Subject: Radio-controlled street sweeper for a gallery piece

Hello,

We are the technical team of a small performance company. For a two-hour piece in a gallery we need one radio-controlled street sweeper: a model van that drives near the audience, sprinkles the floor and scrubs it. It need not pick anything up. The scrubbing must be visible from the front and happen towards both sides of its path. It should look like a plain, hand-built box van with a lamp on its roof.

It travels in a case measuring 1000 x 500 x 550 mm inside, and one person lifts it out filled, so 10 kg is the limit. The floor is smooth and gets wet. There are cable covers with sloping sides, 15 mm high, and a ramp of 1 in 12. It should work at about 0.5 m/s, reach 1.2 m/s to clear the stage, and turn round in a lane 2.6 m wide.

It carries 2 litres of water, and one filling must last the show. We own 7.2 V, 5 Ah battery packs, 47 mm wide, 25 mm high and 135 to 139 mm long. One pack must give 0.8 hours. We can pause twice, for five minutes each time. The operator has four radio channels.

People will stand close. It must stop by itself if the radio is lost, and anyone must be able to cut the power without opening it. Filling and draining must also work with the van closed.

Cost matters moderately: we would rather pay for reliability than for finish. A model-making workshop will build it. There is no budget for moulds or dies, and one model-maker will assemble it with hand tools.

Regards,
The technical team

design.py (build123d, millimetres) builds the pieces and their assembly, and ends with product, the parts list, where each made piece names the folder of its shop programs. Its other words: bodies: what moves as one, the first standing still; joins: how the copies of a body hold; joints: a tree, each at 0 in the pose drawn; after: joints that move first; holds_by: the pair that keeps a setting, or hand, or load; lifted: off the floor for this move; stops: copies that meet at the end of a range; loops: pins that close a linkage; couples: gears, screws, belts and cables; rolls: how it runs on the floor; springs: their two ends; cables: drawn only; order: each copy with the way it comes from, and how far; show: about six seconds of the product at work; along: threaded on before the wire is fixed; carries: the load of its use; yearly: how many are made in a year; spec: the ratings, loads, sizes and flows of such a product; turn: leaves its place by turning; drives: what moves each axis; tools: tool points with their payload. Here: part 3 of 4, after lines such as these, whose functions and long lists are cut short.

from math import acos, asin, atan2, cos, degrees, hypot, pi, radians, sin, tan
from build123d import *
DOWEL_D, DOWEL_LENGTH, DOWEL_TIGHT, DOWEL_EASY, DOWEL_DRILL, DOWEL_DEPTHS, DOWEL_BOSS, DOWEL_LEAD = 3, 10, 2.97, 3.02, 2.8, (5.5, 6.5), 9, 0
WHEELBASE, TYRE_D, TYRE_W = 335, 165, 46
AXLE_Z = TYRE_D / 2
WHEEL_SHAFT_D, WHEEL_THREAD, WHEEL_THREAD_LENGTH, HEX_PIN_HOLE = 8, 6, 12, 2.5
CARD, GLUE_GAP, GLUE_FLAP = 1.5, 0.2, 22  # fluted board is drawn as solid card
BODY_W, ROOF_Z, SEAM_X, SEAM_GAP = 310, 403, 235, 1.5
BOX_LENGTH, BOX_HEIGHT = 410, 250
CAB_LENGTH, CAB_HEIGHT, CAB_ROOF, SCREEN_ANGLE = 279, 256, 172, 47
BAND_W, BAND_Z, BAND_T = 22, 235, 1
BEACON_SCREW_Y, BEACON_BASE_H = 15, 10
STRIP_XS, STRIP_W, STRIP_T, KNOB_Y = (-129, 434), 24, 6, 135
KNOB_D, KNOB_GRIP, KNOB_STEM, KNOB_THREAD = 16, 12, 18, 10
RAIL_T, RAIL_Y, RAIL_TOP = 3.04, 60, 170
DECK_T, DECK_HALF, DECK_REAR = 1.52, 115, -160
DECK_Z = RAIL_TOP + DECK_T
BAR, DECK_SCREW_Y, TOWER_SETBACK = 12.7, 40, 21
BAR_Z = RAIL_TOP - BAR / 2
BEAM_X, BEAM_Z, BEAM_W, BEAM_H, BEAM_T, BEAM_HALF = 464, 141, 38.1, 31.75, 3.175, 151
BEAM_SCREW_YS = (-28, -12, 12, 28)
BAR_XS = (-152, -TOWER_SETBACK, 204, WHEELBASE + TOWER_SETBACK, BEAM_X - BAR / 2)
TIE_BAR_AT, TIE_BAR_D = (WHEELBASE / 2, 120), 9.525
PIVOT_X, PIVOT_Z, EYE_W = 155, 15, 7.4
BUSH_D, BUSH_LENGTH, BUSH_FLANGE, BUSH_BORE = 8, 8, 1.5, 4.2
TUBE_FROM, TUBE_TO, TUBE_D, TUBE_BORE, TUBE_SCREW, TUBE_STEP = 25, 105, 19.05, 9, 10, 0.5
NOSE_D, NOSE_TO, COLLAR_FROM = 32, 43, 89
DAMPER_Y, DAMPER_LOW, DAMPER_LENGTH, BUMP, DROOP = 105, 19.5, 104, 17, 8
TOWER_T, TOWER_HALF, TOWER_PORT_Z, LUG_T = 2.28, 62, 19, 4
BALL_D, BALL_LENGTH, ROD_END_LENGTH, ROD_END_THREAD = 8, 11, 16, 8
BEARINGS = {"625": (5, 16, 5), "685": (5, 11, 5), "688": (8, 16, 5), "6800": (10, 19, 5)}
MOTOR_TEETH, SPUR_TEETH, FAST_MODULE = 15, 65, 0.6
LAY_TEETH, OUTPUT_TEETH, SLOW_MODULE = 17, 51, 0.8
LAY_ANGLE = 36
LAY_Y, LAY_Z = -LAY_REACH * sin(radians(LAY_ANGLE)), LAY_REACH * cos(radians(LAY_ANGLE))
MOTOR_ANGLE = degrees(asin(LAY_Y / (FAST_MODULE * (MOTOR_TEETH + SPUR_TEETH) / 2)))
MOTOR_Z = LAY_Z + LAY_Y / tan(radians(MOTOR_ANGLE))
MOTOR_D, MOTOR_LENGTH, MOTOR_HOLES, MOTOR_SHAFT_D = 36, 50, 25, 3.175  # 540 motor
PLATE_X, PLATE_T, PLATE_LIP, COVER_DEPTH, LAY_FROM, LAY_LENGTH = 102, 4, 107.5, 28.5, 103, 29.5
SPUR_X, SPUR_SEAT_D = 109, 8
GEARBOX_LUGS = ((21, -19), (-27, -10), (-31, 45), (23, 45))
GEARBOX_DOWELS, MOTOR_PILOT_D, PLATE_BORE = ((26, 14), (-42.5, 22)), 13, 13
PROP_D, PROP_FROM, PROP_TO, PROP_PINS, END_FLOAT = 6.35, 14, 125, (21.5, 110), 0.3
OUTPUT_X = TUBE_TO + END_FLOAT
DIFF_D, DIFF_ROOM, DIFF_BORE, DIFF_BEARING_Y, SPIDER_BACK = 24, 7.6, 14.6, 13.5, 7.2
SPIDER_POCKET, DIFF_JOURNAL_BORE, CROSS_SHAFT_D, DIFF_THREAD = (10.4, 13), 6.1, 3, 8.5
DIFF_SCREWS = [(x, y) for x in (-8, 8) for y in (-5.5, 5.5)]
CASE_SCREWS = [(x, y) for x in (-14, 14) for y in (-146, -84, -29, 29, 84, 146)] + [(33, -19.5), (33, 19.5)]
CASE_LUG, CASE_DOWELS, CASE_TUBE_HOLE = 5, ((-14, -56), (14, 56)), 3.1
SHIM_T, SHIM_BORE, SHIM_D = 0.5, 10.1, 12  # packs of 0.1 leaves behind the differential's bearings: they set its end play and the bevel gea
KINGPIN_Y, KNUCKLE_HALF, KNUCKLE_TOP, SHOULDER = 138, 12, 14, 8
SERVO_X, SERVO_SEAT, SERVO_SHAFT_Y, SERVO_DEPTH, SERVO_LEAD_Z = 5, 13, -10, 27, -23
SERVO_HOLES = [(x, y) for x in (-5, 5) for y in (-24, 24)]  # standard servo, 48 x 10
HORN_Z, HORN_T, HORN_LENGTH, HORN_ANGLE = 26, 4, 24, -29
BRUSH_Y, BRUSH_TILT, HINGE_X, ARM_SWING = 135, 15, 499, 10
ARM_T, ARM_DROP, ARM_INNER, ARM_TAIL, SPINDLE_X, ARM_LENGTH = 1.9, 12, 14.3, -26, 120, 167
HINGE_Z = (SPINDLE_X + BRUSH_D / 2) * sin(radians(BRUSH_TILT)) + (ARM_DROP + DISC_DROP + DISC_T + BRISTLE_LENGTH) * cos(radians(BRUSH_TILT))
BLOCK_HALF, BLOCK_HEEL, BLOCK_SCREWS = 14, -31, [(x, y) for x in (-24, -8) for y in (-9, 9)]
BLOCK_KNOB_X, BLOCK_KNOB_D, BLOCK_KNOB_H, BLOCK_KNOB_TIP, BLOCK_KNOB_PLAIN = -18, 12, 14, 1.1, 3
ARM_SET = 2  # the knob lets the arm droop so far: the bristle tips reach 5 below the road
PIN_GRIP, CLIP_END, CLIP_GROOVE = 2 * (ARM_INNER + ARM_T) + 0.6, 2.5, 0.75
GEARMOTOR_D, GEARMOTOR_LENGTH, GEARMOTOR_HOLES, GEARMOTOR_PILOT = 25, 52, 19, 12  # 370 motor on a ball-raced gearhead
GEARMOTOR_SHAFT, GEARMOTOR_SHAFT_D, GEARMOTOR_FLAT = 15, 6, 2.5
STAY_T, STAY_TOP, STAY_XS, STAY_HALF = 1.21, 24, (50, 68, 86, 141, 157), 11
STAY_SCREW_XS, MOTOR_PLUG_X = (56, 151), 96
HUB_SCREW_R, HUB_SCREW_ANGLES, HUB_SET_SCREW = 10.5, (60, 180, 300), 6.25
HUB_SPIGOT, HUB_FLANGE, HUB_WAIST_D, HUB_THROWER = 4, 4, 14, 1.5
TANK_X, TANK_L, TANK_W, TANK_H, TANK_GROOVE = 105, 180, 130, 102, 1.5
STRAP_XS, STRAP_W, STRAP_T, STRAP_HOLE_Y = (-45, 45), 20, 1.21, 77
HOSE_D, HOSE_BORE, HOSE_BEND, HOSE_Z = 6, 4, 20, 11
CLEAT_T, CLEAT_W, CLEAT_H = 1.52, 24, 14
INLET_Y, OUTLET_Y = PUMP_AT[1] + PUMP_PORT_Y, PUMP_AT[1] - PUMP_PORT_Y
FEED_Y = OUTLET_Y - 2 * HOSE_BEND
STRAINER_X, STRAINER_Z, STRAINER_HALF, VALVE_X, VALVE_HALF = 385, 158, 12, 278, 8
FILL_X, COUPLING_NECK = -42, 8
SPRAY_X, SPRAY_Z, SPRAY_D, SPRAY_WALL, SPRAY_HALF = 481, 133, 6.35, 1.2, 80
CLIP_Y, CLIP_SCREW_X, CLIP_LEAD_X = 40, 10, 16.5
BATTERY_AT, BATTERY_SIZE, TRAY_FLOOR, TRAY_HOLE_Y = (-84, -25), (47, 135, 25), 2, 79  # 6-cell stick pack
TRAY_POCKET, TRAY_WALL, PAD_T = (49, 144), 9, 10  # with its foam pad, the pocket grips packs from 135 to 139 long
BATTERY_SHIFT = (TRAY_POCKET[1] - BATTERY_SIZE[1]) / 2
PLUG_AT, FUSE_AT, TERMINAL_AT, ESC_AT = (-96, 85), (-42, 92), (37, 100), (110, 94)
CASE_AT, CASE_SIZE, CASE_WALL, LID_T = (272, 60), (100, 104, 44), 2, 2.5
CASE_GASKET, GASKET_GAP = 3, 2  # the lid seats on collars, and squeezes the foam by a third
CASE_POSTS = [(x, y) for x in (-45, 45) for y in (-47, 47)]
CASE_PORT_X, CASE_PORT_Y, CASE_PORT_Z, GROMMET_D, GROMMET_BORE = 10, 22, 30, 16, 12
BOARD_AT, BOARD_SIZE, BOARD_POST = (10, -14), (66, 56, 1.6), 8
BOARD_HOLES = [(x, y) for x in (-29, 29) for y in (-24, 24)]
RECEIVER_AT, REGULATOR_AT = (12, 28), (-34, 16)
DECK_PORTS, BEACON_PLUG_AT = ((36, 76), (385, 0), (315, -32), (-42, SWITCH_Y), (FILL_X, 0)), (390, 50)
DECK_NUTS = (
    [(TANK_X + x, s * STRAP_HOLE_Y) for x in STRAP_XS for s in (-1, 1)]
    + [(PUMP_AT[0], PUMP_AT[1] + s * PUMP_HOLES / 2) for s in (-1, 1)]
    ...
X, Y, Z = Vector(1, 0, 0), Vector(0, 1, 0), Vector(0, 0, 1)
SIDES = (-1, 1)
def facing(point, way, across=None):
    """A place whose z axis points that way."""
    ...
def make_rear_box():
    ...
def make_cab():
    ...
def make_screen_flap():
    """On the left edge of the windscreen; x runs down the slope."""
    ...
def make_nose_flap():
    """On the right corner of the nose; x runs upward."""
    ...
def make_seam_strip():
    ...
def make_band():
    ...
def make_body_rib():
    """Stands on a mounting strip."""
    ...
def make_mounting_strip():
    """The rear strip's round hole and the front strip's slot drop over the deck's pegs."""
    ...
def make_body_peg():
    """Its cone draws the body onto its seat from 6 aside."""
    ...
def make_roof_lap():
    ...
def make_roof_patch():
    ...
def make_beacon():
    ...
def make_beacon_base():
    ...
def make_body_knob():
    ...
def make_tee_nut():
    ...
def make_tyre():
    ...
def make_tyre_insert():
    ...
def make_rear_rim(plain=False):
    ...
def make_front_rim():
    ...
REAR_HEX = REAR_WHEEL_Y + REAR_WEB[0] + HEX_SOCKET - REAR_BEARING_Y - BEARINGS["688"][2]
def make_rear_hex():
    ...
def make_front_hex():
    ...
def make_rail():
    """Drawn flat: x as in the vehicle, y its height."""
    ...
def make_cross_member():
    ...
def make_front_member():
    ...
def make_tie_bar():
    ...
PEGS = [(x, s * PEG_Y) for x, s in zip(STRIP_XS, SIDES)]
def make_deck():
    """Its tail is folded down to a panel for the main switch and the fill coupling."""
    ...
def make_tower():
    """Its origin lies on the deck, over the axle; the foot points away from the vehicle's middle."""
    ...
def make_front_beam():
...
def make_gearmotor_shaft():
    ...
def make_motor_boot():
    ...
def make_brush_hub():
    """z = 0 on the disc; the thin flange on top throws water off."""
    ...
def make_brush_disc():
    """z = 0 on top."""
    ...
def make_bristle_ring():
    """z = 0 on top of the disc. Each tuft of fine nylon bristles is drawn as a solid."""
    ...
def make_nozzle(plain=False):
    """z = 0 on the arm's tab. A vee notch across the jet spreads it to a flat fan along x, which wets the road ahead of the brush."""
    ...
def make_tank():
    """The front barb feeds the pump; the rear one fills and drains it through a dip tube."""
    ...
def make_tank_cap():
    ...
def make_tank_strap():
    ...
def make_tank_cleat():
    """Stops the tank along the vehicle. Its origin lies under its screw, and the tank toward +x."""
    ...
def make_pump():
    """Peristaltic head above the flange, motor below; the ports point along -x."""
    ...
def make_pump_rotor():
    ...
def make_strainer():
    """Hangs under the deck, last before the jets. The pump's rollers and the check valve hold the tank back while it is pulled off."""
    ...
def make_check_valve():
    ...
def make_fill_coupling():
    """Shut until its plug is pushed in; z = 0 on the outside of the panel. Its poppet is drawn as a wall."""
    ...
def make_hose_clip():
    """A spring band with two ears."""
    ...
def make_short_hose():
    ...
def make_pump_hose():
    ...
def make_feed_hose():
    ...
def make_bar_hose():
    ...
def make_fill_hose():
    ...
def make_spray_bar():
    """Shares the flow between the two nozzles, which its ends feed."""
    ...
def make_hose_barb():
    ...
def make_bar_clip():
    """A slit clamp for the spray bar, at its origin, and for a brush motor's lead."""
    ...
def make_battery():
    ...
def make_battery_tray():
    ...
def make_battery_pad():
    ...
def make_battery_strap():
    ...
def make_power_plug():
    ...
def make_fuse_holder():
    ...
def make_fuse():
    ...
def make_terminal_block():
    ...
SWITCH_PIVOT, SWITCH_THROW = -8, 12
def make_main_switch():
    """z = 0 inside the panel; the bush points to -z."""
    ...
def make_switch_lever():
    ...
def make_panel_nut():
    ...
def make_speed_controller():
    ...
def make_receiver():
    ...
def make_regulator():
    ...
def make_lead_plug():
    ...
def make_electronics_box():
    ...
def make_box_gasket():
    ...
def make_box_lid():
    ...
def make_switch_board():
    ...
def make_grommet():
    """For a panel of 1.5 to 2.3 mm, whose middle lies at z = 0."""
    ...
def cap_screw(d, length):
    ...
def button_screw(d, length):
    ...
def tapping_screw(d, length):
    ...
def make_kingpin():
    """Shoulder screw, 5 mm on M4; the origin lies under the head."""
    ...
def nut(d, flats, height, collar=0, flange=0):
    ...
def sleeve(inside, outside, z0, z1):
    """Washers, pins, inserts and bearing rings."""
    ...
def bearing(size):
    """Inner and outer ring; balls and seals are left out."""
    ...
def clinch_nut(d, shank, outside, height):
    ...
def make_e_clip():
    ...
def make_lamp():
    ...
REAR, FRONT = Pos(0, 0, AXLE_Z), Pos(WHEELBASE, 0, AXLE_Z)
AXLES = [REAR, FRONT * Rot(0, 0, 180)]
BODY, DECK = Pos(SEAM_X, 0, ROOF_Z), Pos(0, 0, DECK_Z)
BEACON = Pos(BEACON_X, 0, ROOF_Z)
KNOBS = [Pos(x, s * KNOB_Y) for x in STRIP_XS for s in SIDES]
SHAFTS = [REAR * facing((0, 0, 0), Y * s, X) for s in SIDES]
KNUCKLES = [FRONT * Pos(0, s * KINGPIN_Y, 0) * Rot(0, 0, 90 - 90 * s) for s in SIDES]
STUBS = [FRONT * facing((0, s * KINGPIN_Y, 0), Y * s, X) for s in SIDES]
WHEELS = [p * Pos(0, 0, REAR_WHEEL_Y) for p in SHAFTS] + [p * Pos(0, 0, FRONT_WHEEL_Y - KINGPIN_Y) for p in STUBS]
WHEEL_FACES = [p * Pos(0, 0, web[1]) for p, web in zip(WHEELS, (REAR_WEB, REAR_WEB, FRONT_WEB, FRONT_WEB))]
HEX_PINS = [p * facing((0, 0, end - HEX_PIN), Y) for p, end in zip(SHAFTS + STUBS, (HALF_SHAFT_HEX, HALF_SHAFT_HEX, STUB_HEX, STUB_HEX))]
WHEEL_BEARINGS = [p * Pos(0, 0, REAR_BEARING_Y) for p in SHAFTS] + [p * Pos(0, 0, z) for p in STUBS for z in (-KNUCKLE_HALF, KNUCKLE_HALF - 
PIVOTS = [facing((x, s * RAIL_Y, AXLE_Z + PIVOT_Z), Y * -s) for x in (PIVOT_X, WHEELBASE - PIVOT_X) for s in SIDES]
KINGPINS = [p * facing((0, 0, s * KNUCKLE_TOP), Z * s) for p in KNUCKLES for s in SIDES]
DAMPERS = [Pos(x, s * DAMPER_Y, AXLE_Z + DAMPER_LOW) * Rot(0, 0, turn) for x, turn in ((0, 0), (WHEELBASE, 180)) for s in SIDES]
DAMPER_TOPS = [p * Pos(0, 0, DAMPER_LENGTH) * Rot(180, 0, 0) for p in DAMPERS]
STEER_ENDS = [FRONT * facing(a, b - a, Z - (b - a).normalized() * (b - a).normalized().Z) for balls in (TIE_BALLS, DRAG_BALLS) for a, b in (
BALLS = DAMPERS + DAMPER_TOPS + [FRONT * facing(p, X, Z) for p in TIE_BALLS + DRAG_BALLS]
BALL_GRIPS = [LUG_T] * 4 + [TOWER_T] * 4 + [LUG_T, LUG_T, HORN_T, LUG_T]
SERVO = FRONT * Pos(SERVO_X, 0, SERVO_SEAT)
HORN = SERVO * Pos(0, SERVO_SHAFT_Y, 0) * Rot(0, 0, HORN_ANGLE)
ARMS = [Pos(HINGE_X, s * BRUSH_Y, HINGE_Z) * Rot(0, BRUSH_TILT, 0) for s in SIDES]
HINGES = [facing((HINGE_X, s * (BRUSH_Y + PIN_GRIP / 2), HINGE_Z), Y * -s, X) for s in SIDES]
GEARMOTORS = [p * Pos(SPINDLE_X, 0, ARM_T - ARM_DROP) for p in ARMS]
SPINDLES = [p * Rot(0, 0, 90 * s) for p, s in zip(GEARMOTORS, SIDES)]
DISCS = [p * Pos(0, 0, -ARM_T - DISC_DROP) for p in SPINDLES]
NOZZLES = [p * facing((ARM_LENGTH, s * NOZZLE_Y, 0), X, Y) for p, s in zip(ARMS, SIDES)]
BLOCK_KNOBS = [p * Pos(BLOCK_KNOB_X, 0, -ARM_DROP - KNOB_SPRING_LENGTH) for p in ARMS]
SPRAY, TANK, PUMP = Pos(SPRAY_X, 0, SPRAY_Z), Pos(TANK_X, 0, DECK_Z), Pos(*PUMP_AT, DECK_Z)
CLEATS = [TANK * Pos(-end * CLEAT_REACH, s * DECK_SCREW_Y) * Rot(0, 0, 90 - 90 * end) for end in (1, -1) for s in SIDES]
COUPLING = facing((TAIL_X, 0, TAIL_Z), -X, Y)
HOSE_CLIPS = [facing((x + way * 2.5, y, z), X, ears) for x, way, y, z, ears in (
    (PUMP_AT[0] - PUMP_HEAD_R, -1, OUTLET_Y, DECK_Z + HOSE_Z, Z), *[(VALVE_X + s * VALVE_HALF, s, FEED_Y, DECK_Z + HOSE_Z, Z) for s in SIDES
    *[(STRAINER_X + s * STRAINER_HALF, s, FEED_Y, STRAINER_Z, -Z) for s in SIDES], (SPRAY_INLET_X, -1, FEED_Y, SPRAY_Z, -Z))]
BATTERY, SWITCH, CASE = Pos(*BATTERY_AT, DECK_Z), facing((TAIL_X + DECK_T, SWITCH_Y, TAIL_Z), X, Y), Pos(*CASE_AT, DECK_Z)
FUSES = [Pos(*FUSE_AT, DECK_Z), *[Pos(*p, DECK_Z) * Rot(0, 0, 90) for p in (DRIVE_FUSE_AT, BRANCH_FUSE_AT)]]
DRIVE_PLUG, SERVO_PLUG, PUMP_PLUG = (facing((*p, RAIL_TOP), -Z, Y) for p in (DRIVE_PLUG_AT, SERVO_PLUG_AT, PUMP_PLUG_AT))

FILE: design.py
BOARD = CASE * Pos(*BOARD_AT, CASE_WALL + BOARD_POST)
WALL_PORTS = [CASE * facing(((CASE_WALL - CASE_SIZE[0]) / 2, CASE_PORT_Y, CASE_PORT_Z), X, Y), CASE * facing((CASE_PORT_X, (CASE_WALL - CASE_SIZE[1]) / 2, CASE_PORT_Z), Y, X),
              *[facing((x + s * (BALL_LENGTH + TOWER_T) / 2, 0, DECK_Z + TOWER_PORT_Z), X, Y) for x, s in ((WHEELBASE, 1), (0, -1))]]


def on_shaft(x, y=0, z=0, turn=0):
    """A place on an axis of the rear drive that runs along x."""
    return REAR * facing((x, y, z), X, Z) * Rot(0, 0, turn)


def meshing(line, turn, teeth, mate):
    """The turn at which a wheel's mate, which lies at the angle of the line, meshes with it."""
    return line + 180 + (180 + (line - turn) * teeth) / mate


LAY_TURN = meshing(LAY_ANGLE, 0, OUTPUT_TEETH, LAY_TEETH)
MOTOR_TURN = meshing(MOTOR_ANGLE, 0, SPUR_TEETH, MOTOR_TEETH) % (360 / MOTOR_TEETH)
MOTOR = on_shaft(PLATE_X, 0, MOTOR_Z, MOTOR_ANGLE)
ROTOR = on_shaft(PLATE_X, 0, MOTOR_Z, MOTOR_TURN)
TUBE_BEARINGS = [on_shaft(TUBE_FROM), on_shaft(TUBE_TO - 5)]
LAY_BEARINGS = [on_shaft(LAY_FROM, LAY_Y, LAY_Z), on_shaft(LAY_FROM + LAY_LENGTH - 5, LAY_Y, LAY_Z)]


def copies(piece, places):
    return [place * piece for place in places]


if __name__ == "__main__":
    rings = {size: bearing(size) for size in BEARINGS}
    tapper_9, tapper_13, lock_nut_4 = tapping_screw(2.9, 9.5), tapping_screw(2.9, 13), nut(4, 7, 3.2, 1.8)
    lock_nut_3, rod_end, grommet = nut(3, 5.5, 2.4, 1.6), make_rod_end(), make_grommet()
    dowel = sleeve(0, DOWEL_D, 0, DOWEL_LENGTH)
    assembly = Compound(children=[
        *copies(make_rail(), [facing((0, y, 0), -Y, X) for y in (-RAIL_Y, RAIL_Y + RAIL_T)]),  # Rail
        *copies(make_cross_member(), [Pos(x, 0, BAR_Z) for x in BAR_XS[:-1]]),  # Cross member
        Pos(BAR_XS[-1], 0, BAR_Z) * make_front_member(),  # Front member-1
        facing((TIE_BAR_AT[0], 0, TIE_BAR_AT[1]), Y) * make_tie_bar(),  # Tie bar-1
        *copies(cap_screw(4, 12), [facing((x, s * (RAIL_Y + RAIL_T), z), Y * s) for s in SIDES for x, z in [*[(x, BAR_Z) for x in BAR_XS], TIE_BAR_AT]]),  # Rail screw
        Pos(0, 0, RAIL_TOP) * make_deck(),  # Deck-1
        *copies(clinch_nut(3, 4.2, 6.3, 1.5), [facing((*p, RAIL_TOP), -Z) for p in DECK_NUTS]),  # Clinch nut
        *copies(make_body_peg(), [Pos(*p, DECK_Z) for p in PEGS]),  # Body peg
        *copies(tapper_9, [facing((*p, RAIL_TOP), -Z) for p in PEGS]),  # Peg screw
        *copies(make_tower(), [p * Pos(0, 0, DECK_Z - AXLE_Z) for p in AXLES]),  # Tower
        *copies(button_screw(4, 12), [Pos(x, s * DECK_SCREW_Y, DECK_Z + t) for x, t in zip(BAR_XS, (0, TOWER_T, CLEAT_T, TOWER_T, 0)) for s in SIDES]),  # Deck screw
        Pos(BEAM_X, 0, BEAM_Z) * make_front_beam(),  # Front beam-1
        *copies(cap_screw(4, 12), [facing((BEAM_X + BEAM_T, y, BAR_Z), X) for y in BEAM_SCREW_YS]),  # Beam screw

        *copies(make_wishbone(), AXLES),  # Wishbone
        *copies(make_pivot_bush(), PIVOTS),  # Pivot bush
        *copies(cap_screw(4, 20), [p * Pos(0, 0, BUSH_LENGTH + BUSH_FLANGE) for p in PIVOTS]),  # Pivot bolt
        *copies(lock_nut_4, [p * facing((0, 0, -RAIL_T), -Z) for p in PIVOTS]),  # Pivot nut
        *copies(make_axle_tube(), [p * facing((TUBE_FROM, 0, 0), X, Z) for p in AXLES]),  # Axle tube
        *copies(button_screw(3, 10), [p * facing((x, 0, s * (NOSE_D / 2 - 0.4)), Z * s) for p in AXLES for x in (TUBE_FROM + TUBE_SCREW, TUBE_TO - TUBE_SCREW) for s in SIDES]),  # Tube screw
        AXLES[1] * make_tube_collar(),  # Tube collar-1
        *copies(make_damper_body(), DAMPERS),  # Damper body
        *copies(make_damper_rod(), DAMPERS),  # Damper rod
        *copies(make_spring_seat(), [p * Pos(0, 0, ROD_END_LENGTH) for p in DAMPERS]),  # Spring seat
        *copies(make_spring(), [p * Pos(0, 0, SPRING_FROM) for p in DAMPERS]),  # Spring
        *copies(rod_end, DAMPERS + DAMPER_TOPS + STEER_ENDS),  # Rod end
        *copies(make_rod_end_ball(), BALLS),  # Rod end ball
        *copies(cap_screw(3, 20), [p * facing((BALL_LENGTH / 2, 0, 0), X) for p in BALLS]),  # Ball bolt
        *copies(nut(3, 5.5, 2.6, 1.4, flange=8), [p * facing((-BALL_LENGTH / 2 - grip, 0, 0), -X) for p, grip in zip(BALLS, BALL_GRIPS)]),  # Ball nut

        REAR * make_lower_axle_case(),  # Lower axle case-1
        REAR * make_upper_axle_case(),  # Upper axle case-1
        *copies(tapper_13, [REAR * Pos(x, y, CASE_LUG) for x, y in CASE_SCREWS]),  # Axle case screw
        *copies(dowel, [REAR * Pos(x, y, -DOWEL_DEPTHS[0]) for x, y in CASE_DOWELS]),  # Axle case dowel
        *copies(sleeve(SHIM_BORE, SHIM_D, -SHIM_T, 0), [p * Pos(0, 0, DIFF_BEARING_Y) for p in SHAFTS]),  # Bevel shim
        SHAFTS[1] * make_diff_case(),  # Differential case-1
        SHAFTS[0] * make_ring_gear(),  # Ring gear-1
        *copies(cap_screw(2, 10), [SHAFTS[0] * Pos(x, y, DIFF_ROOM + 3) for x, y in DIFF_SCREWS]),  # Ring gear screw
        *copies(make_side_gear(), SHAFTS),  # Side gear
        *copies(make_spider_gear(), [REAR * facing((0, 0, 0), Z * s, Y) for s in SIDES]),  # Spider gear
        REAR * Pos(0, 0, -DIFF_D / 2) * sleeve(0, CROSS_SHAFT_D, 0, DIFF_D),  # Cross shaft-1
        *copies(rings["6800"][0], [p * Pos(0, 0, DIFF_BEARING_Y) for p in SHAFTS]),  # Differential bearing inner
        *copies(rings["6800"][1], [p * Pos(0, 0, DIFF_BEARING_Y) for p in SHAFTS]),  # Differential bearing outer
        *copies(make_half_shaft(), SHAFTS),  # Half shaft
        *copies(rings["688"][0], WHEEL_BEARINGS),  # Wheel bearing inner
        *copies(rings["688"][1], WHEEL_BEARINGS),  # Wheel bearing outer
        on_shaft(0) * make_propeller_shaft(),  # Propeller shaft-1
        on_shaft(0, turn=90) * make_bevel_pinion(),  # Bevel pinion-1
        on_shaft(OUTPUT_X) * make_output_gear(),  # Output gear-1
        REAR * Pos(PROP_PINS[0], 0, 0) * sleeve(1.2, 2, -4, 4),  # Pinion pin-1
        REAR * Pos(PROP_PINS[1], 0, 0) * sleeve(1.2, 2, -6, 6),  # Gear pin-1
        *copies(rings["625"][0], TUBE_BEARINGS),  # Pinion bearing inner
        *copies(rings["625"][1], TUBE_BEARINGS),  # Pinion bearing outer
        *copies(rings["685"][0], LAY_BEARINGS),  # Shaft bearing inner
        *copies(rings["685"][1], LAY_BEARINGS),  # Shaft bearing outer
        REAR * make_gearbox_plate(),  # Gearbox plate-1
        REAR * make_gearbox_cover(),  # Gearbox cover-1
        *copies(tapper_13, [on_shaft(PLATE_X + PLATE_T + CASE_LUG, y, z) for y, z in GEARBOX_LUGS]),  # Gearbox screw
        *copies(dowel, [on_shaft(PLATE_X + PLATE_T - DOWEL_DEPTHS[0], y, z) for y, z in GEARBOX_DOWELS]),  # Gearbox dowel
        on_shaft(LAY_FROM, LAY_Y, LAY_Z, LAY_TURN) * make_lay_shaft(),  # Lay shaft-1
        on_shaft(SPUR_X, LAY_Y, LAY_Z) * make_spur_gear(),  # Spur gear-1
        MOTOR * make_drive_motor(),  # Drive motor-1
        MOTOR * Pos(0, 0, -MOTOR_LENGTH) * make_drive_boot(),  # Drive boot-1
        ROTOR * make_motor_rotor(),  # Motor rotor-1
        ROTOR * make_motor_pinion(),  # Motor pinion-1
        ROTOR * facing((4.3, 0, 6.4), X) * sleeve(0, 3, -3, 0),  # Pinion set screw-1
        *copies(cap_screw(3, 8), [on_shaft(PLATE_X + PLATE_T, y, z) for y, z in MOTOR_SCREWS]),  # Motor screw

        FRONT * make_front_axle(),  # Front axle-1
        *copies(make_knuckle(), KNUCKLES),  # Knuckle
        *copies(sleeve(4, 5, -6, 0), KINGPINS),  # Kingpin insert
        *copies(make_kingpin(), [p * Pos(0, 0, SHOULDER) for p in KINGPINS]),  # Kingpin
        *copies(make_stub_axle(), STUBS),  # Stub axle
        *copies(make_bearing_spacer(), STUBS),  # Bearing spacer
        SERVO * make_servo(),  # Servo-1
        HORN * make_servo_output(),  # Servo output-1

        HORN * Pos(0, 0, HORN_Z - SERVO_SEAT) * make_servo_saver(),  # Servo saver-1
        HORN * Pos(0, 0, HORN_Z - SERVO_SEAT + 7) * button_screw(3, 8),  # Saver screw-1
        *copies(tapper_9, [SERVO * Pos(x, y, 2.5) for x, y in SERVO_HOLES]),  # Servo screw
        STEER_ENDS[0] * Pos(0, 0, ROD_END_LENGTH + link_length(TIE_BALLS) / 2) * make_tie_rod(),  # Tie rod-1
        STEER_ENDS[2] * Pos(0, 0, ROD_END_LENGTH + link_length(DRAG_BALLS) / 2) * make_drag_link(),  # Drag link-1

        *copies(make_rear_hex(), [p * Pos(0, 0, HALF_SHAFT_HEX - REAR_HEX) for p in SHAFTS]),  # Rear hex
        *copies(make_front_hex(), [p * Pos(0, 0, KNUCKLE_HALF) for p in STUBS]),  # Front hex
        *copies(sleeve(1.2, 2, -8, 8), HEX_PINS),  # Hex pin
        *copies(make_rear_rim(), WHEELS[:2]),  # Rear rim
        *copies(make_front_rim(), WHEELS[2:]),  # Front rim
        *copies(make_tyre(), WHEELS),  # Tyre
        *copies(make_tyre_insert(), WHEELS),  # Tyre insert
        *copies(sleeve(6.4, 18, 0, 1.6), WHEEL_FACES),  # Wheel washer
        *copies(nut(6, 10, 5.2, 1.8), [p * Pos(0, 0, 1.6) for p in WHEEL_FACES]),  # Wheel nut

        *copies(make_hinge_block(), [Pos(HINGE_X, s * BRUSH_Y, HINGE_Z) for s in SIDES]),  # Hinge block
        *copies(tapper_13, [Pos(HINGE_X + x, s * BRUSH_Y + y, BEAM_Z + BEAM_T) for s in SIDES for x, y in BLOCK_SCREWS]),  # Block screw
        *copies(make_hinge_pin(), HINGES),  # Hinge pin
        *copies(make_e_clip(), [p * Pos(0, 0, PIN_GRIP + 0.02) for p in HINGES]),  # Hinge clip
        *copies(make_block_knob(), BLOCK_KNOBS),  # Block knob
        *copies(make_knob_spring(), BLOCK_KNOBS),  # Knob spring
        *copies(clinch_nut(4, 5.4, 7.9, 2), [p * Pos(BLOCK_KNOB_X, 0, ARM_T - ARM_DROP) for p in ARMS]),  # Knob nut
        *copies(make_brush_arm(), ARMS),  # Brush arm
        *copies(make_gearmotor(), GEARMOTORS),  # Brush motor
        *copies(make_gearmotor_shaft(), SPINDLES),  # Brush motor shaft
        *copies(make_motor_boot(), [p * Pos(0, 0, GEARMOTOR_LENGTH) for p in GEARMOTORS]),  # Motor boot
        *copies(button_screw(3, 6), [p * facing((s * GEARMOTOR_HOLES / 2, 0, -ARM_T), -Z) for p in GEARMOTORS for s in SIDES]),  # Brush motor screw
        *copies(make_motor_stay(), ARMS),  # Motor stay
        *copies(cap_screw(3, 8), [p * Pos(x, 0, ARM_T + STAY_T - ARM_DROP) for p in ARMS for x in STAY_SCREW_XS]),  # Stay screw
        *copies(lock_nut_3, [p * facing((x, 0, -ARM_DROP), -Z) for p in ARMS for x in STAY_SCREW_XS]),  # Stay nut
        *copies(make_motor_plug(), [p * Pos(MOTOR_PLUG_X, 0, STAY_TOP + STAY_T) for p in ARMS]),  # Motor plug
        *copies(make_brush_hub(), DISCS),  # Brush hub
        *copies(sleeve(0, 3, -5, 0), [p * facing((GEARMOTOR_FLAT + 5, 0, HUB_SET_SCREW), X) for p in DISCS]),  # Hub set screw
        *copies(make_brush_disc(), DISCS),  # Brush disc
        *copies(button_screw(3, 8), [p * Rot(0, 0, a) * facing((HUB_SCREW_R, 0, -HUB_SPIGOT), -Z) for p in DISCS for a in HUB_SCREW_ANGLES]),  # Disc screw
        *copies(make_bristle_ring(), DISCS),  # Bristle ring
        *copies(make_arm_bumper(), ARMS),  # Arm bumper
        *copies(make_nozzle(), NOZZLES),  # Nozzle
        *copies(nut(6, 10, 3), [p * facing((0, 0, -ARM_T), -Z) for p in NOZZLES]),  # Nozzle nut

        TANK * make_tank(),  # Tank-1
        TANK * Pos(0, 0, TANK_H + 14) * make_tank_cap(),  # Tank cap-1
        *copies(make_tank_strap(), [TANK * Pos(x, 0, 0) for x in STRAP_XS]),  # Tank strap
        *copies(make_tank_cleat(), CLEATS),  # Tank cleat
        *copies(button_screw(4, 10), [p * Pos(0, 0, CLEAT_T) for p in CLEATS[:2]]),  # Cleat screw
        *copies(lock_nut_4, [p * facing((0, 0, -DECK_T), -Z) for p in CLEATS[:2]]),  # Cleat nut
        *copies(button_screw(3, 6), [Pos(*p, DECK_Z + STRAP_T) for p in DECK_NUTS[:4]]),  # Strap screw
        *copies(button_screw(3, 6), [Pos(*p, DECK_Z + 2) for p in DECK_NUTS[4:]]),  # Unit screw
        PUMP * make_pump(),  # Pump-1
        PUMP * make_pump_rotor(),  # Pump rotor-1
        facing((STRAINER_X, FEED_Y, STRAINER_Z), X) * make_strainer(),  # Strainer-1
        facing((VALVE_X, FEED_Y, DECK_Z + HOSE_Z), X) * make_check_valve(),  # Check valve-1
        Pos(TANK_X + TANK_L / 2, INLET_Y, DECK_Z + HOSE_Z) * make_short_hose(),  # Short hose-1
        Pos(0, 0, DECK_Z + HOSE_Z) * make_pump_hose(),  # Pump hose-1
        Pos(0, FEED_Y, 0) * make_feed_hose(),  # Feed hose-1
        Pos(0, FEED_Y, 0) * make_bar_hose(),  # Bar hose-1
        *copies(make_hose_clip(), HOSE_CLIPS),  # Hose clip
        Pos(0, 0, 0) * make_fill_hose(),  # Fill hose-1
        COUPLING * make_fill_coupling(),  # Fill coupling-1
        COUPLING * facing((0, 0, -DECK_T), -Z) * make_panel_nut(),  # Coupling nut-1
        SPRAY * make_spray_bar(),  # Spray bar-1
        *copies(make_hose_barb(), [SPRAY * facing((-SPRAY_D / 2, FEED_Y, 0), -X), *[SPRAY * facing((0, s * SPRAY_HALF, 0), Y * s) for s in SIDES]]),  # Hose barb
        *copies(make_bar_clip(), [SPRAY * Pos(0, s * CLIP_Y, 0) for s in SIDES]),  # Bar clip
        *copies(cap_screw(3, 22), [SPRAY * facing((CLIP_SCREW_X, s * CLIP_Y, -6), -Z) for s in SIDES]),  # Clip screw
        *copies(lock_nut_3, [Pos(SPRAY_X + CLIP_SCREW_X, s * CLIP_Y, BEAM_Z + BEAM_T) for s in SIDES]),  # Clip nut

        BATTERY * make_battery_tray(),  # Battery tray-1
        BATTERY * facing((0, -TRAY_POCKET[1] / 2, TRAY_FLOOR + TRAY_WALL / 2), Y, X) * make_battery_pad(),  # Battery pad-1
        BATTERY * Pos(0, BATTERY_SHIFT, TRAY_FLOOR) * make_battery(),  # Battery-1
        BATTERY * make_battery_strap(),  # Battery strap-1
        Pos(*PLUG_AT, DECK_Z) * make_power_plug(),  # Battery plug-1
        DRIVE_PLUG * make_power_plug(),  # Drive plug-1
        SERVO_PLUG * make_lead_plug(),  # Servo plug-1
        PUMP_PLUG * make_lead_plug(),  # Pump plug-1
        *copies(make_fuse_holder(), FUSES),  # Fuse holder
        FUSES[0] * make_fuse(),  # Fuse-1
        FUSES[1] * make_fuse(),  # Drive fuse-1
        FUSES[2] * make_fuse(),  # Branch fuse-1
        SWITCH * make_main_switch(),  # Main switch-1
        SWITCH * Pos(0, 0, SWITCH_PIVOT) * Rot(SWITCH_THROW, 0, 0) * make_switch_lever(),  # Switch lever-1
        SWITCH * facing((0, 0, -DECK_T), -Z) * make_panel_nut(),  # Switch nut-1
        Pos(*TERMINAL_AT, DECK_Z) * make_terminal_block(),  # Terminal block-1
        Pos(*ESC_AT, DECK_Z) * make_speed_controller(),  # Speed controller-1
        CASE * make_electronics_box(),  # Electronics box-1
        BOARD * make_switch_board(),  # Switch board-1
        *copies(tapper_9, [BOARD * Pos(*p, BOARD_SIZE[2]) for p in BOARD_HOLES]),  # Board screw
        CASE * Pos(*RECEIVER_AT, CASE_WALL) * make_receiver(),  # Receiver-1
        CASE * Pos(*REGULATOR_AT, CASE_WALL) * make_regulator(),  # Regulator-1
        CASE * Pos(0, 0, CASE_SIZE[2]) * make_box_gasket(),  # Box gasket-1
        CASE * Pos(0, 0, CASE_SIZE[2] + GASKET_GAP) * make_box_lid(),  # Box lid-1
        *copies(tapper_13, [CASE * Pos(*p, CASE_SIZE[2] + GASKET_GAP + LID_T) for p in CASE_POSTS]),  # Lid screw
        *copies(grommet, [*[Pos(*p, RAIL_TOP + DECK_T / 2) for p in DECK_PORTS], *WALL_PORTS]),  # Grommet
        Pos(*BEACON_PLUG_AT, DECK_Z) * make_lead_plug(),  # Beacon plug-1

        BODY * make_rear_box(),  # Rear box-1
        BODY * make_cab(),  # Cab-1
        BODY * Pos(CAB_ROOF, BODY_W / 2, 0) * Rot(0, SCREEN_ANGLE, 0) * make_screen_flap(),  # Screen flap-1
        BODY * facing((CAB_LENGTH, -BODY_W / 2, -CAB_HEIGHT), X, Z) * make_nose_flap(),  # Nose flap-1
        BODY * facing((0, 0, -CARD), -Z, X) * make_seam_strip(),  # Seam strip-1
        BODY * make_roof_lap(),  # Roof lap-1
        BODY * Pos(39, 95, 0) * make_roof_patch(),  # Roof patch-1
        facing((SEAM_X - BOX_LENGTH - BAND_T, 0, BAND_Z), X, Z) * make_band(),  # Band-1
        *copies(make_mounting_strip(), [Pos(x, 0, DECK_Z) for x in STRIP_XS]),  # Mounting strip
        *copies(make_body_rib(), [facing((x - STRIP_W / 2, 0, DECK_Z + STRIP_T), X, Y) for x in STRIP_XS]),  # Body rib
        *copies(make_tee_nut(), [p * Pos(0, 0, DECK_Z + STRIP_T) for p in KNOBS]),  # Tee nut
        *copies(make_body_knob(), [p * Pos(0, 0, RAIL_TOP) for p in KNOBS]),  # Body knob
        BEACON * make_beacon(),  # Beacon-1
        BEACON * make_beacon_base(),  # Beacon base-1
        BEACON * Pos(0, 0, BEACON_BASE_H - 1) * make_lamp(),  # Lamp-1
        *copies(sleeve(3.2, 7, 0, 0.5), [BEACON * facing((0, s * BEACON_SCREW_Y, -CARD), -Z) for s in SIDES]),  # Beacon washer
        *copies(tapper_9, [BEACON * facing((0, s * BEACON_SCREW_Y, -CARD - 0.5), -Z) for s in SIDES]),  # Beacon screw
    ])


def n(name, *numbers):
    """Copies by their numbers."""
    return [f"{name}-{k}" for k in numbers]


def each(name, count, first=1):
    return n(name, *range(first, first + count))


def point(place, x=0, y=0, z=0):
    return [round(v, 3) for v in (place * Pos(x, y, z)).position]


def way(place, x=0, y=0, z=1):
    return [round(v, 5) for v in ((place * Pos(x, y, z)).position - place.position).normalized()]


def made(name, material, finish, **more):
    return {name: {"folder": name.lower().replace(" ", "_"), "material": material, "finish": finish, **more}}


def bought(name, what, finish=None, material=None, grams=None, **more):
    given = {"finish": finish, "material": material, "grams": grams}
    return {name: {"bought": what, **{k: v for k, v in given.items() if v is not None}, **more}}


def thread(male, d, start, end, pitch=None):
    return {"male": male, "d": d, "pitch": pitch or {3: 0.5, 4: 0.7, 5: 0.8, 6: 1}[d], "from": list(start), "to": list(end)}


def put(names, side=None, travel=40, **more):
    step = {"put": [names] if isinstance(names, str) else list(names), **more}
    return step if side is None else {**step, "from": list(side), "travel": travel}


def group(name, *steps):
    return {"group": name, "steps": list(steps)}


def hinge(name, on, at, axis, moves=None, **more):
    return {"name": name, "type": "hinge", "on": on, "moves": moves or name, "at": list(at), "axis": list(axis), **more}


def bearing_rings(kind, k):
    return [f"{kind} bearing inner-{k}", f"{kind} bearing outer-{k}"]


def ball_bolt(k):
    """The ball of rod end k, with its screw and nut."""
    return [f"Rod end ball-{k}", f"Ball bolt-{k}", f"Ball nut-{k}"]


def bolted(k):
    _, bolt, lock = ball_bolt(k)
    return [put(bolt, way(BALLS[k - 1], 1, 0, 0), 28), put(lock, way(BALLS[k - 1], -1, 0, 0), 8)]


def screwed_on(k, place):
    return put([f"Rod end-{k}", f"Rod end ball-{k}"], way(place, 0, 0, -1), 15)


def cable(d, colour, *through):
    return {"d": d, "finish": f"{colour} rubber", "through": [list(stop) for stop in through]}


def lead(d, colours, *through):
    """Cores that run side by side along one way."""
    last, stops = Vector(through[0][2]), []
    side = last.cross(Y if abs(last.Y) < 0.7 else Z).normalized()
    for body, at, heading in through:
        ahead = Vector(heading)
        side, last = side - (last + ahead) * side.dot(ahead) / (1 + last.dot(ahead)), ahead
        stops.append((body, Vector(at), heading, side * d))
    return [cable(d, colour, *[(body, point(Pos(at + step * (k - (len(colours) - 1) / 2))), heading) for body, at, heading, step in stops]) for k, colour in enumerate(colours)]


def stop(body, place, at, heading):
    """A point on a cable's way, in the frame of a place."""
    return body, point(place, *at), way(place, *heading)


def deck(at, heading):
    return stop("frame", DECK, at, heading)


def port(k, across, inward):
    """Through a grommet in the electronics box or a tower."""
    return [stop("frame", WALL_PORTS[k], (*across, z), (0, 0, inward)) for z in (-3, 3)][::inward]


def deck_port(k, across, up):
    at = DECK_PORTS[k][0] + across[0], DECK_PORTS[k][1] + across[1]
    return [deck((*at, z), (0, 0, up)) for z in (-4, 3)][::up]


def board_plug(at, up):
    return [stop("frame", BOARD, (*at, z), (0, 0, up)) for z in (BOARD_SIZE[2], 9)][::up]


HANDS, ENDS = ("right", "left"), ("rear", "front")
CORNERS = [f"{end} {hand}" for end in ENDS for hand in HANDS]
UP, DOWN, AHEAD, BACK, LEFT, RIGHT = (0, 0, 1), (0, 0, -1), (1, 0, 0), (-1, 0, 0), (0, 1, 0), (0, -1, 0)
OUTWARD = (RIGHT, LEFT)
TWIN, SIGNAL = ("red", "black"), ("white", "red", "black")
SWING = [-round(degrees(asin(DROOP / PIVOT_X)), 2), round(degrees(asin(BUMP / PIVOT_X)), 2)]
ROLL = round(degrees(asin(DROOP / DAMPER_Y)), 2)
STEER = 35
KNOB_TURN = [round((knob_reach(swing) - knob_reach(ARM_SET)) / 0.7 * 360) for swing in (ARM_SWING + 0.5, -ARM_SWING)]
# A damper tilts toward the vehicle's middle at full bump, and leans furthest with one wheel at full bump and the other at full droop
DAMPER_RANGES = [{"tilt": tilt, "lean": lean, "turn": [-10, 10]} for tilt in ([-1, 0], [0, 1]) for lean in ([-2, 0.6], [-0.6, 2])]
STAINLESS, SHAFT_STEEL, ALUMINIUM, SHEET, BRASS = "stainless steel 303", "stainless steel 420", "aluminium 6061-T6", "aluminium 5052-H32", "brass C360"
NYLON, BLACK = "#1b1b1d plastic", "#161618 paint"
KRAFT = "#a67f62 plastic"
MOTOR_NAME = "540 brushed motor 60 turns 7.2 V 7000 rpm"
GEARMOTOR_NAME = "25 mm gear motor 6 V 4 W 45:1 160 rpm, 6 mm shaft in two ball bearings"
SERVO_NAME = "waterproof standard servo 6 V 1.1 N m"
PUMP_NAME = "peristaltic pump with gear motor 6 V 5 W, 150 mL/min"
SWITCH_NAME = "sealed toggle switch 25 A"
DAMPER_NAME = "oil damper 25 mm stroke"
TYRE_NAME = "tyre 165 x 46 with foam insert"
HOSE = dict(finish="#d9d6cc plastic", material="silicone", flexible=True, tube=HOSE_D)
FUSE_NAMES, LOW_PLUGS = ["Fuse-1", "Drive fuse-1", "Branch fuse-1"], ["Drive plug-1", "Servo plug-1", "Pump plug-1"]
PLUS, MINUS = TERMINAL_AT[0] - 5.6, TERMINAL_AT[0] + 5.6
WHEEL_THREADS = lambda end: [thread(True, 6, (0, 0, end + 4), (0, 0, end + 2 + WHEEL_THREAD_LENGTH))]
ROD_THREADS = lambda balls: [thread(True, 3, (0, 0, s * (link_length(balls) / 2 + 1.6)), (0, 0, s * (link_length(balls) / 2 + ROD_END_THREAD))) for s in SIDES]

product = {
    "name": "Radio-controlled street sweeper",
    "yearly": 1,
    "pieces": {
        **made("Rail", SHEET, BLACK),
        **made("Cross member", ALUMINIUM, "aluminium"),
        **made("Front member", ALUMINIUM, "aluminium"),
        **made("Tie bar", ALUMINIUM, "aluminium"),
        **made("Deck", SHEET, BLACK),
        **made("Tower", SHEET, BLACK),
        **made("Front beam", ALUMINIUM, "aluminium"),
        **made("Wishbone", "PA12", NYLON),
        **made("Pivot bush", STAINLESS, "stainless steel"),
        **made("Axle tube", ALUMINIUM, "aluminium"),
        **made("Tube collar", "PA12", NYLON),
        **made("Spring seat", "acetal (POM)", NYLON),
        **made("Spring", "stainless steel 304", "stainless steel"),
        **made("Lower axle case", "PA12", NYLON),
        **made("Upper axle case", "PA12", NYLON),
        **made("Differential case", ALUMINIUM, "aluminium"),
        **made("Half shaft", SHAFT_STEEL, "stainless steel", threads=WHEEL_THREADS(HALF_SHAFT_HEX)),
        **made("Propeller shaft", SHAFT_STEEL, "stainless steel"),
        **made("Output gear", BRASS, "brass"),
        **made("Lay shaft", STAINLESS, "stainless steel"),
        **made("Spur gear", "acetal (POM)", "white plastic"),
        **made("Gearbox plate", "PA12", NYLON),
        **made("Gearbox cover", "PA12", NYLON),
        **made("Front axle", "PA12", NYLON),
        **made("Knuckle", "PA12", NYLON),
        **made("Stub axle", STAINLESS, "stainless steel", threads=WHEEL_THREADS(STUB_HEX)),
        **made("Bearing spacer", ALUMINIUM, "aluminium"),
        **made("Tie rod", STAINLESS, "stainless steel", threads=ROD_THREADS(TIE_BALLS)),
        **made("Drag link", STAINLESS, "stainless steel", threads=ROD_THREADS(DRAG_BALLS)),
        **made("Rear hex", ALUMINIUM, "aluminium"),
        **made("Front hex", ALUMINIUM, "aluminium"),
        **made("Rear rim", ALUMINIUM, "polished aluminium"),
        **made("Front rim", "PA12", NYLON),
        **made("Hinge block", "PA12", NYLON),
        **made("Hinge pin", STAINLESS, "stainless steel"),
        **made("Block knob", ALUMINIUM, "aluminium", threads=[thread(True, 4, (0, 0, BLOCK_KNOB_PLAIN), (0, 0, BLOCK_KNOB_SCREW))]),
        **made("Knob spring", "stainless steel 304", "stainless steel"),
        **made("Brush arm", SHEET, BLACK),
        **made("Motor stay", SHEET, BLACK),
        **made("Brush hub", BRASS, "brass"),
        **made("Brush disc", "PA12", "#1f4a4c plastic"),
        **made("Nozzle", BRASS, "brass"),
        **made("Arm bumper", "foam", "black rubber"),
        **made("Tank strap", SHEET, "aluminium"),
        **made("Tank cleat", SHEET, "aluminium"),
        **made("Spray bar", "brass C260", "brass"),
        **made("Hose barb", BRASS, "brass"),
        **made("Bar clip", "PA12", NYLON),
        **made("Battery tray", "PA12", NYLON),
        **made("Battery pad", "foam", "black rubber"),
        **made("Electronics box", "PA12", "dark grey plastic"),
        **made("Box lid", "PA12", "dark grey plastic"),
        **made("Box gasket", "foam", "black rubber"),
        **made("Switch board", "FR4", "green plastic"),
        **made("Rear box", "card", KRAFT),
        **made("Cab", "card", KRAFT),
        **made("Screen flap", "card", KRAFT),
        **made("Nose flap", "card", KRAFT),
        **made("Seam strip", "card", KRAFT),
        **made("Roof lap", "card", KRAFT),
        **made("Roof patch", "card", "#e6e2dc plastic"),
        **made("Band", "card", "#e3cf4a plastic"),
        **made("Body rib", "card", KRAFT),
        **made("Mounting strip", "plywood", "plywood"),
        **made("Body knob", ALUMINIUM, "aluminium", threads=[thread(True, 5, (0, 0, 2), (0, 0, KNOB_THREAD))]),
        **made("Body peg", "PA12", NYLON),
        **made("Beacon", "resin", "#e4dfe2 plastic"),
        **made("Beacon base", "PA12", "white plastic"),

        **bought("Drive motor", MOTOR_NAME, "zinc steel", "steel", 115, threads=[thread(False, 3, (0, s * MOTOR_HOLES / 2, 0), (0, s * MOTOR_HOLES / 2, -6)) for s in SIDES]),
        **bought("Motor rotor", MOTOR_NAME, "steel", "steel", 55),
        **bought("Drive boot", "rubber end cap 36 mm", "black rubber", "rubber", 5),
        **bought("Motor pinion", "pinion 15 teeth module 0.6", "blackened steel", "steel", 4, threads=[thread(False, 3, (4.5, 0, 6.4), (1.6, 0, 6.4))]),
        **bought("Bevel pinion", "hardened bevel pinion 11 teeth module 1", "blackened steel", "steel", 5),
        **bought("Ring gear", "hardened bevel ring gear 34 teeth module 1", "blackened steel", "steel", 30),
        **bought("Bevel shim", "differential shim rings 10 x 12, pack of five at 0.1", "stainless steel", "stainless steel", 0.13),
        **bought("Side gear", "hardened sintered bevel gear 16 teeth module 0.8", "steel", "steel", 2.5),
        **bought("Spider gear", "hardened sintered bevel gear 10 teeth module 0.8", "steel", "steel", 0.7),
        **bought("Servo", SERVO_NAME, "#1d2f6b plastic", "PA6", 54),
        **bought("Servo output", SERVO_NAME, "brass", "brass", 3, threads=[thread(False, 3, (0, 0, 17), (0, 0, 10))]),
        **bought("Servo saver", "sprung servo saver horn 24 mm", NYLON, "PA6", 6),
        **bought("Damper body", DAMPER_NAME, "aluminium", "aluminium", 17, threads=[thread(True, 3, (0, 0, DAMPER_LENGTH - ROD_END_LENGTH), (0, 0, DAMPER_LENGTH - ROD_END_LENGTH + ROD_END_THREAD))]),
        **bought("Damper rod", DAMPER_NAME, "chrome", "steel", 5, threads=[thread(True, 3, (0, 0, SPRING_FROM), (0, 0, ROD_END_LENGTH - ROD_END_THREAD))]),
        **bought("Rod end", "ball rod end M3", NYLON, "PA6", 0.8, threads=[thread(False, 3, (0, 0, ROD_END_LENGTH), (0, 0, 6))]),
        **bought("Rod end ball", "ball rod end M3", "stainless steel", "stainless steel", 2),
        **bought("Tyre", TYRE_NAME, "black rubber", "rubber", 190),
        **bought("Tyre insert", TYRE_NAME, "dark grey plastic", "foam", 20),
        **bought("Brush motor", GEARMOTOR_NAME, "blackened steel", "steel", 100, threads=[thread(False, 3, (s * GEARMOTOR_HOLES / 2, 0, 0), (s * GEARMOTOR_HOLES / 2, 0, 5)) for s in SIDES]),
        **bought("Brush motor shaft", GEARMOTOR_NAME, "steel", "steel", 5),
        **bought("Motor boot", "rubber end cap 24 mm", "black rubber", "rubber", 2),
        **bought("Motor plug", "keyed plug and socket XT30", "#dcd02a plastic", "PA6", 2),
        **bought("Bristle ring", "ring brush 130 mm, nylon bristles 0.3 mm", "#25272e plastic", "PA6", 70),
        **bought("Tank", "tank 2 L with vented cap, outlet and dip tube", "#e8e6df plastic", "HDPE", 210, threads=[thread(True, 40, (0, 0, TANK_H + 2), (0, 0, TANK_H + 14), 3)]),
        **bought("Tank cap", "vented screw cap 40 mm", "blue plastic", "PP", 8, threads=[thread(False, 40, (0, 0, -12), (0, 0, 0), 3)]),
        **bought("Pump", PUMP_NAME, "#2b5fa8 plastic", "PP", 100),
        **bought("Pump rotor", PUMP_NAME, "white plastic", "acetal (POM)", 4),
        **bought("Strainer", "in-line strainer for 4 mm hose, 0.15 mm mesh", "clear", "PP", 4),
        **bought("Check valve", "check valve for 4 mm hose", "white plastic", "PP", 2),
        **bought("Short hose", "silicone hose 4 x 6, 70 long", **HOSE),
        **bought("Pump hose", "silicone hose 4 x 6, 90 long", **HOSE),
        **bought("Feed hose", "silicone hose 4 x 6, 100 long", **HOSE),
        **bought("Bar hose", "silicone hose 4 x 6, 90 long", **HOSE),
        **bought("Fill hose", "silicone hose 4 x 6, 215 long", **HOSE),
        **bought("Hose clip", "spring band hose clip 6 mm", "stainless steel", "stainless steel", 0.3, flexible=True),
        **bought("Fill coupling", "self-sealing panel quick coupling for 4 mm hose", "white plastic", "acetal (POM)", 6, threads=[thread(True, 12, (0, 0, 0), (0, 0, -COUPLING_NECK), 0.75)]),
        **bought("Battery", "NiMH battery pack 7.2 V 5 Ah", "#202024 plastic", "steel", 410),
        **bought("Battery strap", "hook-and-loop strap 20 mm", "red plastic", "fabric", 4, flexible=True),
        **bought("Battery plug", "keyed two-pole plug and socket 30 A", "white plastic", "PA6", 6),
        **bought("Drive plug", "splash-proof keyed two-pole plug and socket 30 A", NYLON, "PA6", 6),
        **bought("Servo plug", "splash-proof keyed three-pole plug and socket 3 A", NYLON, "PA6", 2),
        **bought("Pump plug", "splash-proof keyed two-pole plug and socket 3 A", NYLON, "PA6", 2),
        **bought("Fuse holder", "blade fuse holder 30 A", NYLON, "PA6", 10),
        **bought("Fuse", "blade fuse 25 A", "white plastic", "PA6", 1.5),
        **bought("Drive fuse", "blade fuse 10 A", "red plastic", "PA6", 1.5),
        **bought("Branch fuse", "blade fuse 5 A", "#c8a060 plastic", "PA6", 1.5),
        **bought("Main switch", SWITCH_NAME, NYLON, "PA6", 22, threads=[thread(True, 12, (0, 0, 0), (0, 0, -11), 0.75)]),
        **bought("Switch lever", SWITCH_NAME, "chrome", "brass", 4),
        **{name: bought(name, "panel nut M12 x 0.75", "chrome", "brass", 2, threads=[thread(False, 12, (0, 0, 0), (0, 0, 2.5), 0.75)])[name] for name in ("Switch nut", "Coupling nut")},
        **bought("Terminal block", "two-pole terminal block 30 A", NYLON, "PA6", 14),
        **bought("Speed controller", "waterproof speed controller module 7.2 V 40 A, with 6 V receiver supply", "#a3281e plastic", "aluminium", 50),
        **bought("Receiver", "radio receiver module 2.4 GHz, 4 channels, with fail-safe", NYLON, "ABS", 9),
        **bought("Regulator", "regulator module 6 V 5 A, with input fuse", "#2b5fa8 plastic", "PVC", 18),
        **bought("Beacon plug", "keyed two-pole plug and socket 3 A", NYLON, "PA6", 2),
        **bought("Grommet", "rubber grommet 12 x 16", "black rubber", "rubber", 0.8),
        **bought("Tee nut", "pronged tee nut M5", "zinc steel", "steel", 2.5, threads=[thread(False, 5, (0, 0, -5), (0, 0, 1.2))]),
        **bought("Ball nut", "flanged lock nut M3", "stainless steel", "stainless steel", 0.7, threads=[thread(False, 3, (0, 0, 0), (0, 0, 4))]),
        **bought("Wheel washer", "washer ISO 7093 for M6, 18 across", "stainless steel", "stainless steel"),
        **bought("Cross shaft", "hardened dowel pin ISO 8734 3 x 24", "steel", "steel"),
        **bought("Kingpin", "shoulder screw 5 x 8, M4 x 6", "stainless steel", "stainless steel", 3.5, threads=[thread(True, 4, (0, 0, -SHOULDER), (0, 0, -SHOULDER - 6))]),
        **{name: {"bought": f"spring pin ISO 8752 2 x {length}", "material": "stainless steel", "finish": "stainless steel"}
           for name, length in (("Pinion pin", 8), ("Gear pin", 12), ("Hex pin", 16))},
        **{f"{kind} bearing {ring}": {"bought": f"BEARING {size} 2RS", "material": "stainless steel", "finish": "stainless steel"} for kind, size in (("Wheel", "688"), ("Differential", "6800"), ("Pinion", "625"), ("Shaft", "685")) for ring in ("inner", "outer")},
        **{name: {"bought": size, "finish": "stainless steel"} for size, names in {
            "ISO4762 M4x12": ["Rail screw", "Beam screw"], "ISO4762 M4x20": ["Pivot bolt"], "ISO2338 3x10": ["Axle case dowel", "Gearbox dowel"],
            "ISO7380 M4x12": ["Deck screw"], "ISO7380 M4x10": ["Cleat screw"], "ISO4762 M3x22": ["Clip screw"], "ISO7380 M3x10": ["Tube screw"],
            "ISO4762 M3x20": ["Ball bolt"], "ISO4762 M3x8": ["Motor screw", "Stay screw"], "ISO7380 M3x8": ["Saver screw", "Disc screw"],
            "ISO7380 M3x6": ["Brush motor screw", "Strap screw", "Unit screw"], "ISO4762 M2x10": ["Ring gear screw"],
            "TAPPING 2.9x9.5": ["Servo screw", "Board screw", "Beacon screw", "Peg screw"], "TAPPING 2.9x13": ["Axle case screw", "Gearbox screw", "Block screw", "Lid screw"],
            "ISO4026 M3x3": ["Pinion set screw"], "ISO4026 M3x5": ["Hub set screw"], "ISO10511 M3": ["Clip nut", "Stay nut"],
            "ISO10511 M4": ["Pivot nut", "Cleat nut"], "ISO7040 M6": ["Wheel nut"], "ISO4035 M6": ["Nozzle nut"],
            "ISO7089 M3": ["Beacon washer"], "CLINCH M3": ["Clinch nut"], "CLINCH M4": ["Knob nut"], "DIN6799 4": ["Hinge clip"]}.items() for name in names},
        **bought("Kingpin insert", "INSERT M4x6"),
        **bought("Lamp", "LED 5", "clear"),
    },

    "bodies": {
        "frame": ["Deck-1"],
        "rear wishbone": ["Wishbone-1"],
        "front wishbone": ["Wishbone-2"],
        "rear axle": ["Lower axle case-1", "Upper axle case-1", *each("Axle case screw", len(CASE_SCREWS)), "Axle tube-1", *each("Tube screw", 4), "Gearbox plate-1", "Gearbox cover-1",
                      *each("Gearbox screw", 4), "Drive motor-1", "Drive boot-1", *ball_bolt(1), *ball_bolt(2),
                      *[copy for name in ("Motor screw", "Axle case dowel", "Gearbox dowel", "Pinion bearing outer", "Shaft bearing outer",
                                          "Differential bearing outer", "Wheel bearing outer") for copy in each(name, 2)]],
        "differential case": ["Differential case-1", "Ring gear-1", *each("Ring gear screw", 4), "Cross shaft-1", *each("Bevel shim", 2), *each("Differential bearing inner", 2)],
        "lower spider": ["Spider gear-1"],
        "upper spider": ["Spider gear-2"],
        "propeller shaft": ["Propeller shaft-1", "Bevel pinion-1", "Output gear-1", "Pinion pin-1", "Gear pin-1", *each("Pinion bearing inner", 2)],
        "lay shaft": ["Lay shaft-1", "Spur gear-1", *each("Shaft bearing inner", 2)],
        "motor": ["Motor rotor-1", "Motor pinion-1", "Pinion set screw-1"],
        "front axle": ["Front axle-1", "Axle tube-2", *each("Tube screw", 4, 5), "Tube collar-1", "Servo-1", *each("Servo screw", 4), *ball_bolt(3), *ball_bolt(4)],
        "servo horn": ["Servo output-1", "Servo saver-1", "Saver screw-1", *ball_bolt(11)],
        "tie rod": ["Tie rod-1", *n("Rod end", 9, 10)],
        "drag link": ["Drag link-1", *n("Rod end", 11, 12)],
        **{f"{hand} knuckle": [f"Knuckle-{k}", *each("Kingpin insert", 2, 2 * k - 1), *each("Kingpin", 2, 2 * k - 1), *each("Wheel bearing outer", 2, 2 * k + 1),
                               *ball_bolt(8 + k), *ball_bolt(12) * (k - 1)] for k, hand in enumerate(HANDS, 1)},
        **{f"{corner} wheel": [f"{name}-{k}" for name in ("Tyre", "Tyre insert", "Wheel washer", "Wheel nut", "Hex pin")]
           + ([f"{name}-{k}" for name in ("Half shaft", "Side gear", "Rear hex", "Rear rim", "Wheel bearing inner")] if k < 3 else
              [f"{name}-{k - 2}" for name in ("Stub axle", "Bearing spacer", "Front hex", "Front rim")] + each("Wheel bearing inner", 2, 2 * k - 3)) for k, corner in enumerate(CORNERS, 1)},
        **{f"{corner} damper": [f"Damper body-{k}", f"Rod end-{k + 4}"] for k, corner in enumerate(CORNERS, 1)},
        **{f"{corner} piston": [f"Damper rod-{k}", f"Spring seat-{k}", f"Rod end-{k}"] for k, corner in enumerate(CORNERS, 1)},
        **{f"{hand} arm": [f"{name}-{k}" for name in ("Brush arm", "Brush motor", "Motor boot", "Motor stay", "Motor plug", "Nozzle", "Nozzle nut", "Knob nut", "Arm bumper")]
           + [copy for name in ("Brush motor screw", "Stay screw", "Stay nut") for copy in each(name, 2, 2 * k - 1)] for k, hand in enumerate(HANDS, 1)},

        **{f"{hand} brush": [f"{name}-{k}" for name in ("Brush motor shaft", "Brush hub", "Hub set screw", "Brush disc", "Bristle ring")] + each("Disc screw", 3, 3 * k - 2)
           for k, hand in enumerate(HANDS, 1)},
        **{f"{hand} knob": [f"Block knob-{k}"] for k, hand in enumerate(HANDS, 1)},
        "pump": ["Pump rotor-1"],
        "switch": ["Switch lever-1"],
    },

    # Screws that run into tapped metal without a lock nut are set with thread locker, which no join lists
    # Axle case and gearbox are closed on a smear of silicone, which is not drawn
    "joins": [
        *[[name, "Deck-1", "press"] for name in each("Clinch nut", len(DECK_NUTS))],
        *[[f"Wheel bearing outer-{k}", knuckle, "glue"] for k, knuckle in enumerate(n("Knuckle", 1, 1, 2, 2), 3)],
        *[[name, "Lay shaft-1", "press"] for name in each("Shaft bearing inner", 2)],
        *[[name, "Axle tube-1", "press"] for name in each("Pinion bearing outer", 2)],
        *[[f"{dowel}-{k}", housing, "press"] for dowel, housing in (("Axle case dowel", "Lower axle case-1"), ("Gearbox dowel", "Gearbox plate-1")) for k in (1, 2)],
        ["Drive boot-1", "Drive motor-1", "press"],
        ["Differential bearing inner-1", "Ring gear-1", "press"], ["Differential bearing inner-2", "Differential case-1", "press"],
        ["Cross shaft-1", "Differential case-1", "press"], ["Spur gear-1", "Lay shaft-1", "press"],
        # Spring pins grip by their own spring, and are drawn at the size of their holes
        ["Pinion pin-1", "Propeller shaft-1", "press"], ["Gear pin-1", "Propeller shaft-1", "press"],
        *[[f"Hex pin-{k}", shaft, "press"] for k, shaft in enumerate(n("Half shaft", 1, 2) + n("Stub axle", 1, 2), 1)],
        *[[f"Tyre-{k}", rim, "glue"] for k, rim in enumerate(n("Rear rim", 1, 2) + n("Front rim", 1, 2), 1)],
        *[[f"Kingpin insert-{k}", knuckle, "press"] for k, knuckle in enumerate(n("Knuckle", 1, 1, 2, 2), 1)],  # knurled, and pressed in hot
        *[[f"{a}-{k}", f"{b}-{k}", how] for k in (1, 2) for a, b, how in (
            ("Bristle ring", "Brush disc", "glue"), ("Motor boot", "Brush motor", "press"), ("Motor plug", "Motor stay", "glue"),
            ("Hinge clip", "Hinge pin", "snap"), ("Knob nut", "Brush arm", "press"), ("Arm bumper", "Brush arm", "glue"), ("Body rib", "Mounting strip", "glue"))],
        *[[name, "Spray bar-1", "solder"] for name in each("Hose barb", 3)],
        *[[name, "Spray bar-1", "clamp"] for name in each("Bar clip", 2)],
        # The hoses are stretched over barbs, and pull off by hand
        *[[hose_name, spigot, "press"] for hose_name, spigots in (
            ("Short hose-1", ("Tank-1", "Pump-1")), ("Pump hose-1", ("Pump-1", "Check valve-1")), ("Feed hose-1", ("Check valve-1", "Strainer-1")),
            ("Bar hose-1", ("Strainer-1", "Hose barb-1")), ("Fill hose-1", ("Tank-1", "Fill coupling-1"))) for spigot in spigots],
        *[[f"Hose clip-{k + 1}", f"{('Pump', 'Feed', 'Bar')[k // 2]} hose-1", "clamp"] for k in range(len(HOSE_CLIPS))],
        ["Battery pad-1", "Battery tray-1", "glue"],
        ["Battery strap-1", "Battery-1", "tie"],  # closed by hook and loop
        *[[name, f"Fuse holder-{k}", "press"] for k, name in enumerate(FUSE_NAMES, 1)],  # their blades sit in spring contacts
        # These units sit on foam tape. A plug and its socket are drawn as one, and only the socket is stuck down
        *[[name, "Deck-1", "glue"] for name in ("Speed controller-1", "Battery plug-1", "Beacon plug-1", *LOW_PLUGS)],
        *[[name, "Electronics box-1", "glue"] for name in ("Receiver-1", "Regulator-1")],
        *[[name, "Rear box-1", "glue"] for name in ("Seam strip-1", "Roof lap-1", "Band-1", "Body rib-1", "Mounting strip-1")],
        *[[name, "Cab-1", "glue"] for name in ("Seam strip-1", "Roof lap-1", "Roof patch-1", "Screen flap-1", "Nose flap-1", "Body rib-2", "Mounting strip-2")],
        *[[f"Tee nut-{k}", strip, "press"] for k, strip in enumerate(n("Mounting strip", 1, 1, 2, 2), 1)],  # driven in by its prongs
        ["Beacon-1", "Beacon base-1", "glue"], ["Lamp-1", "Beacon base-1", "glue"],
    ],
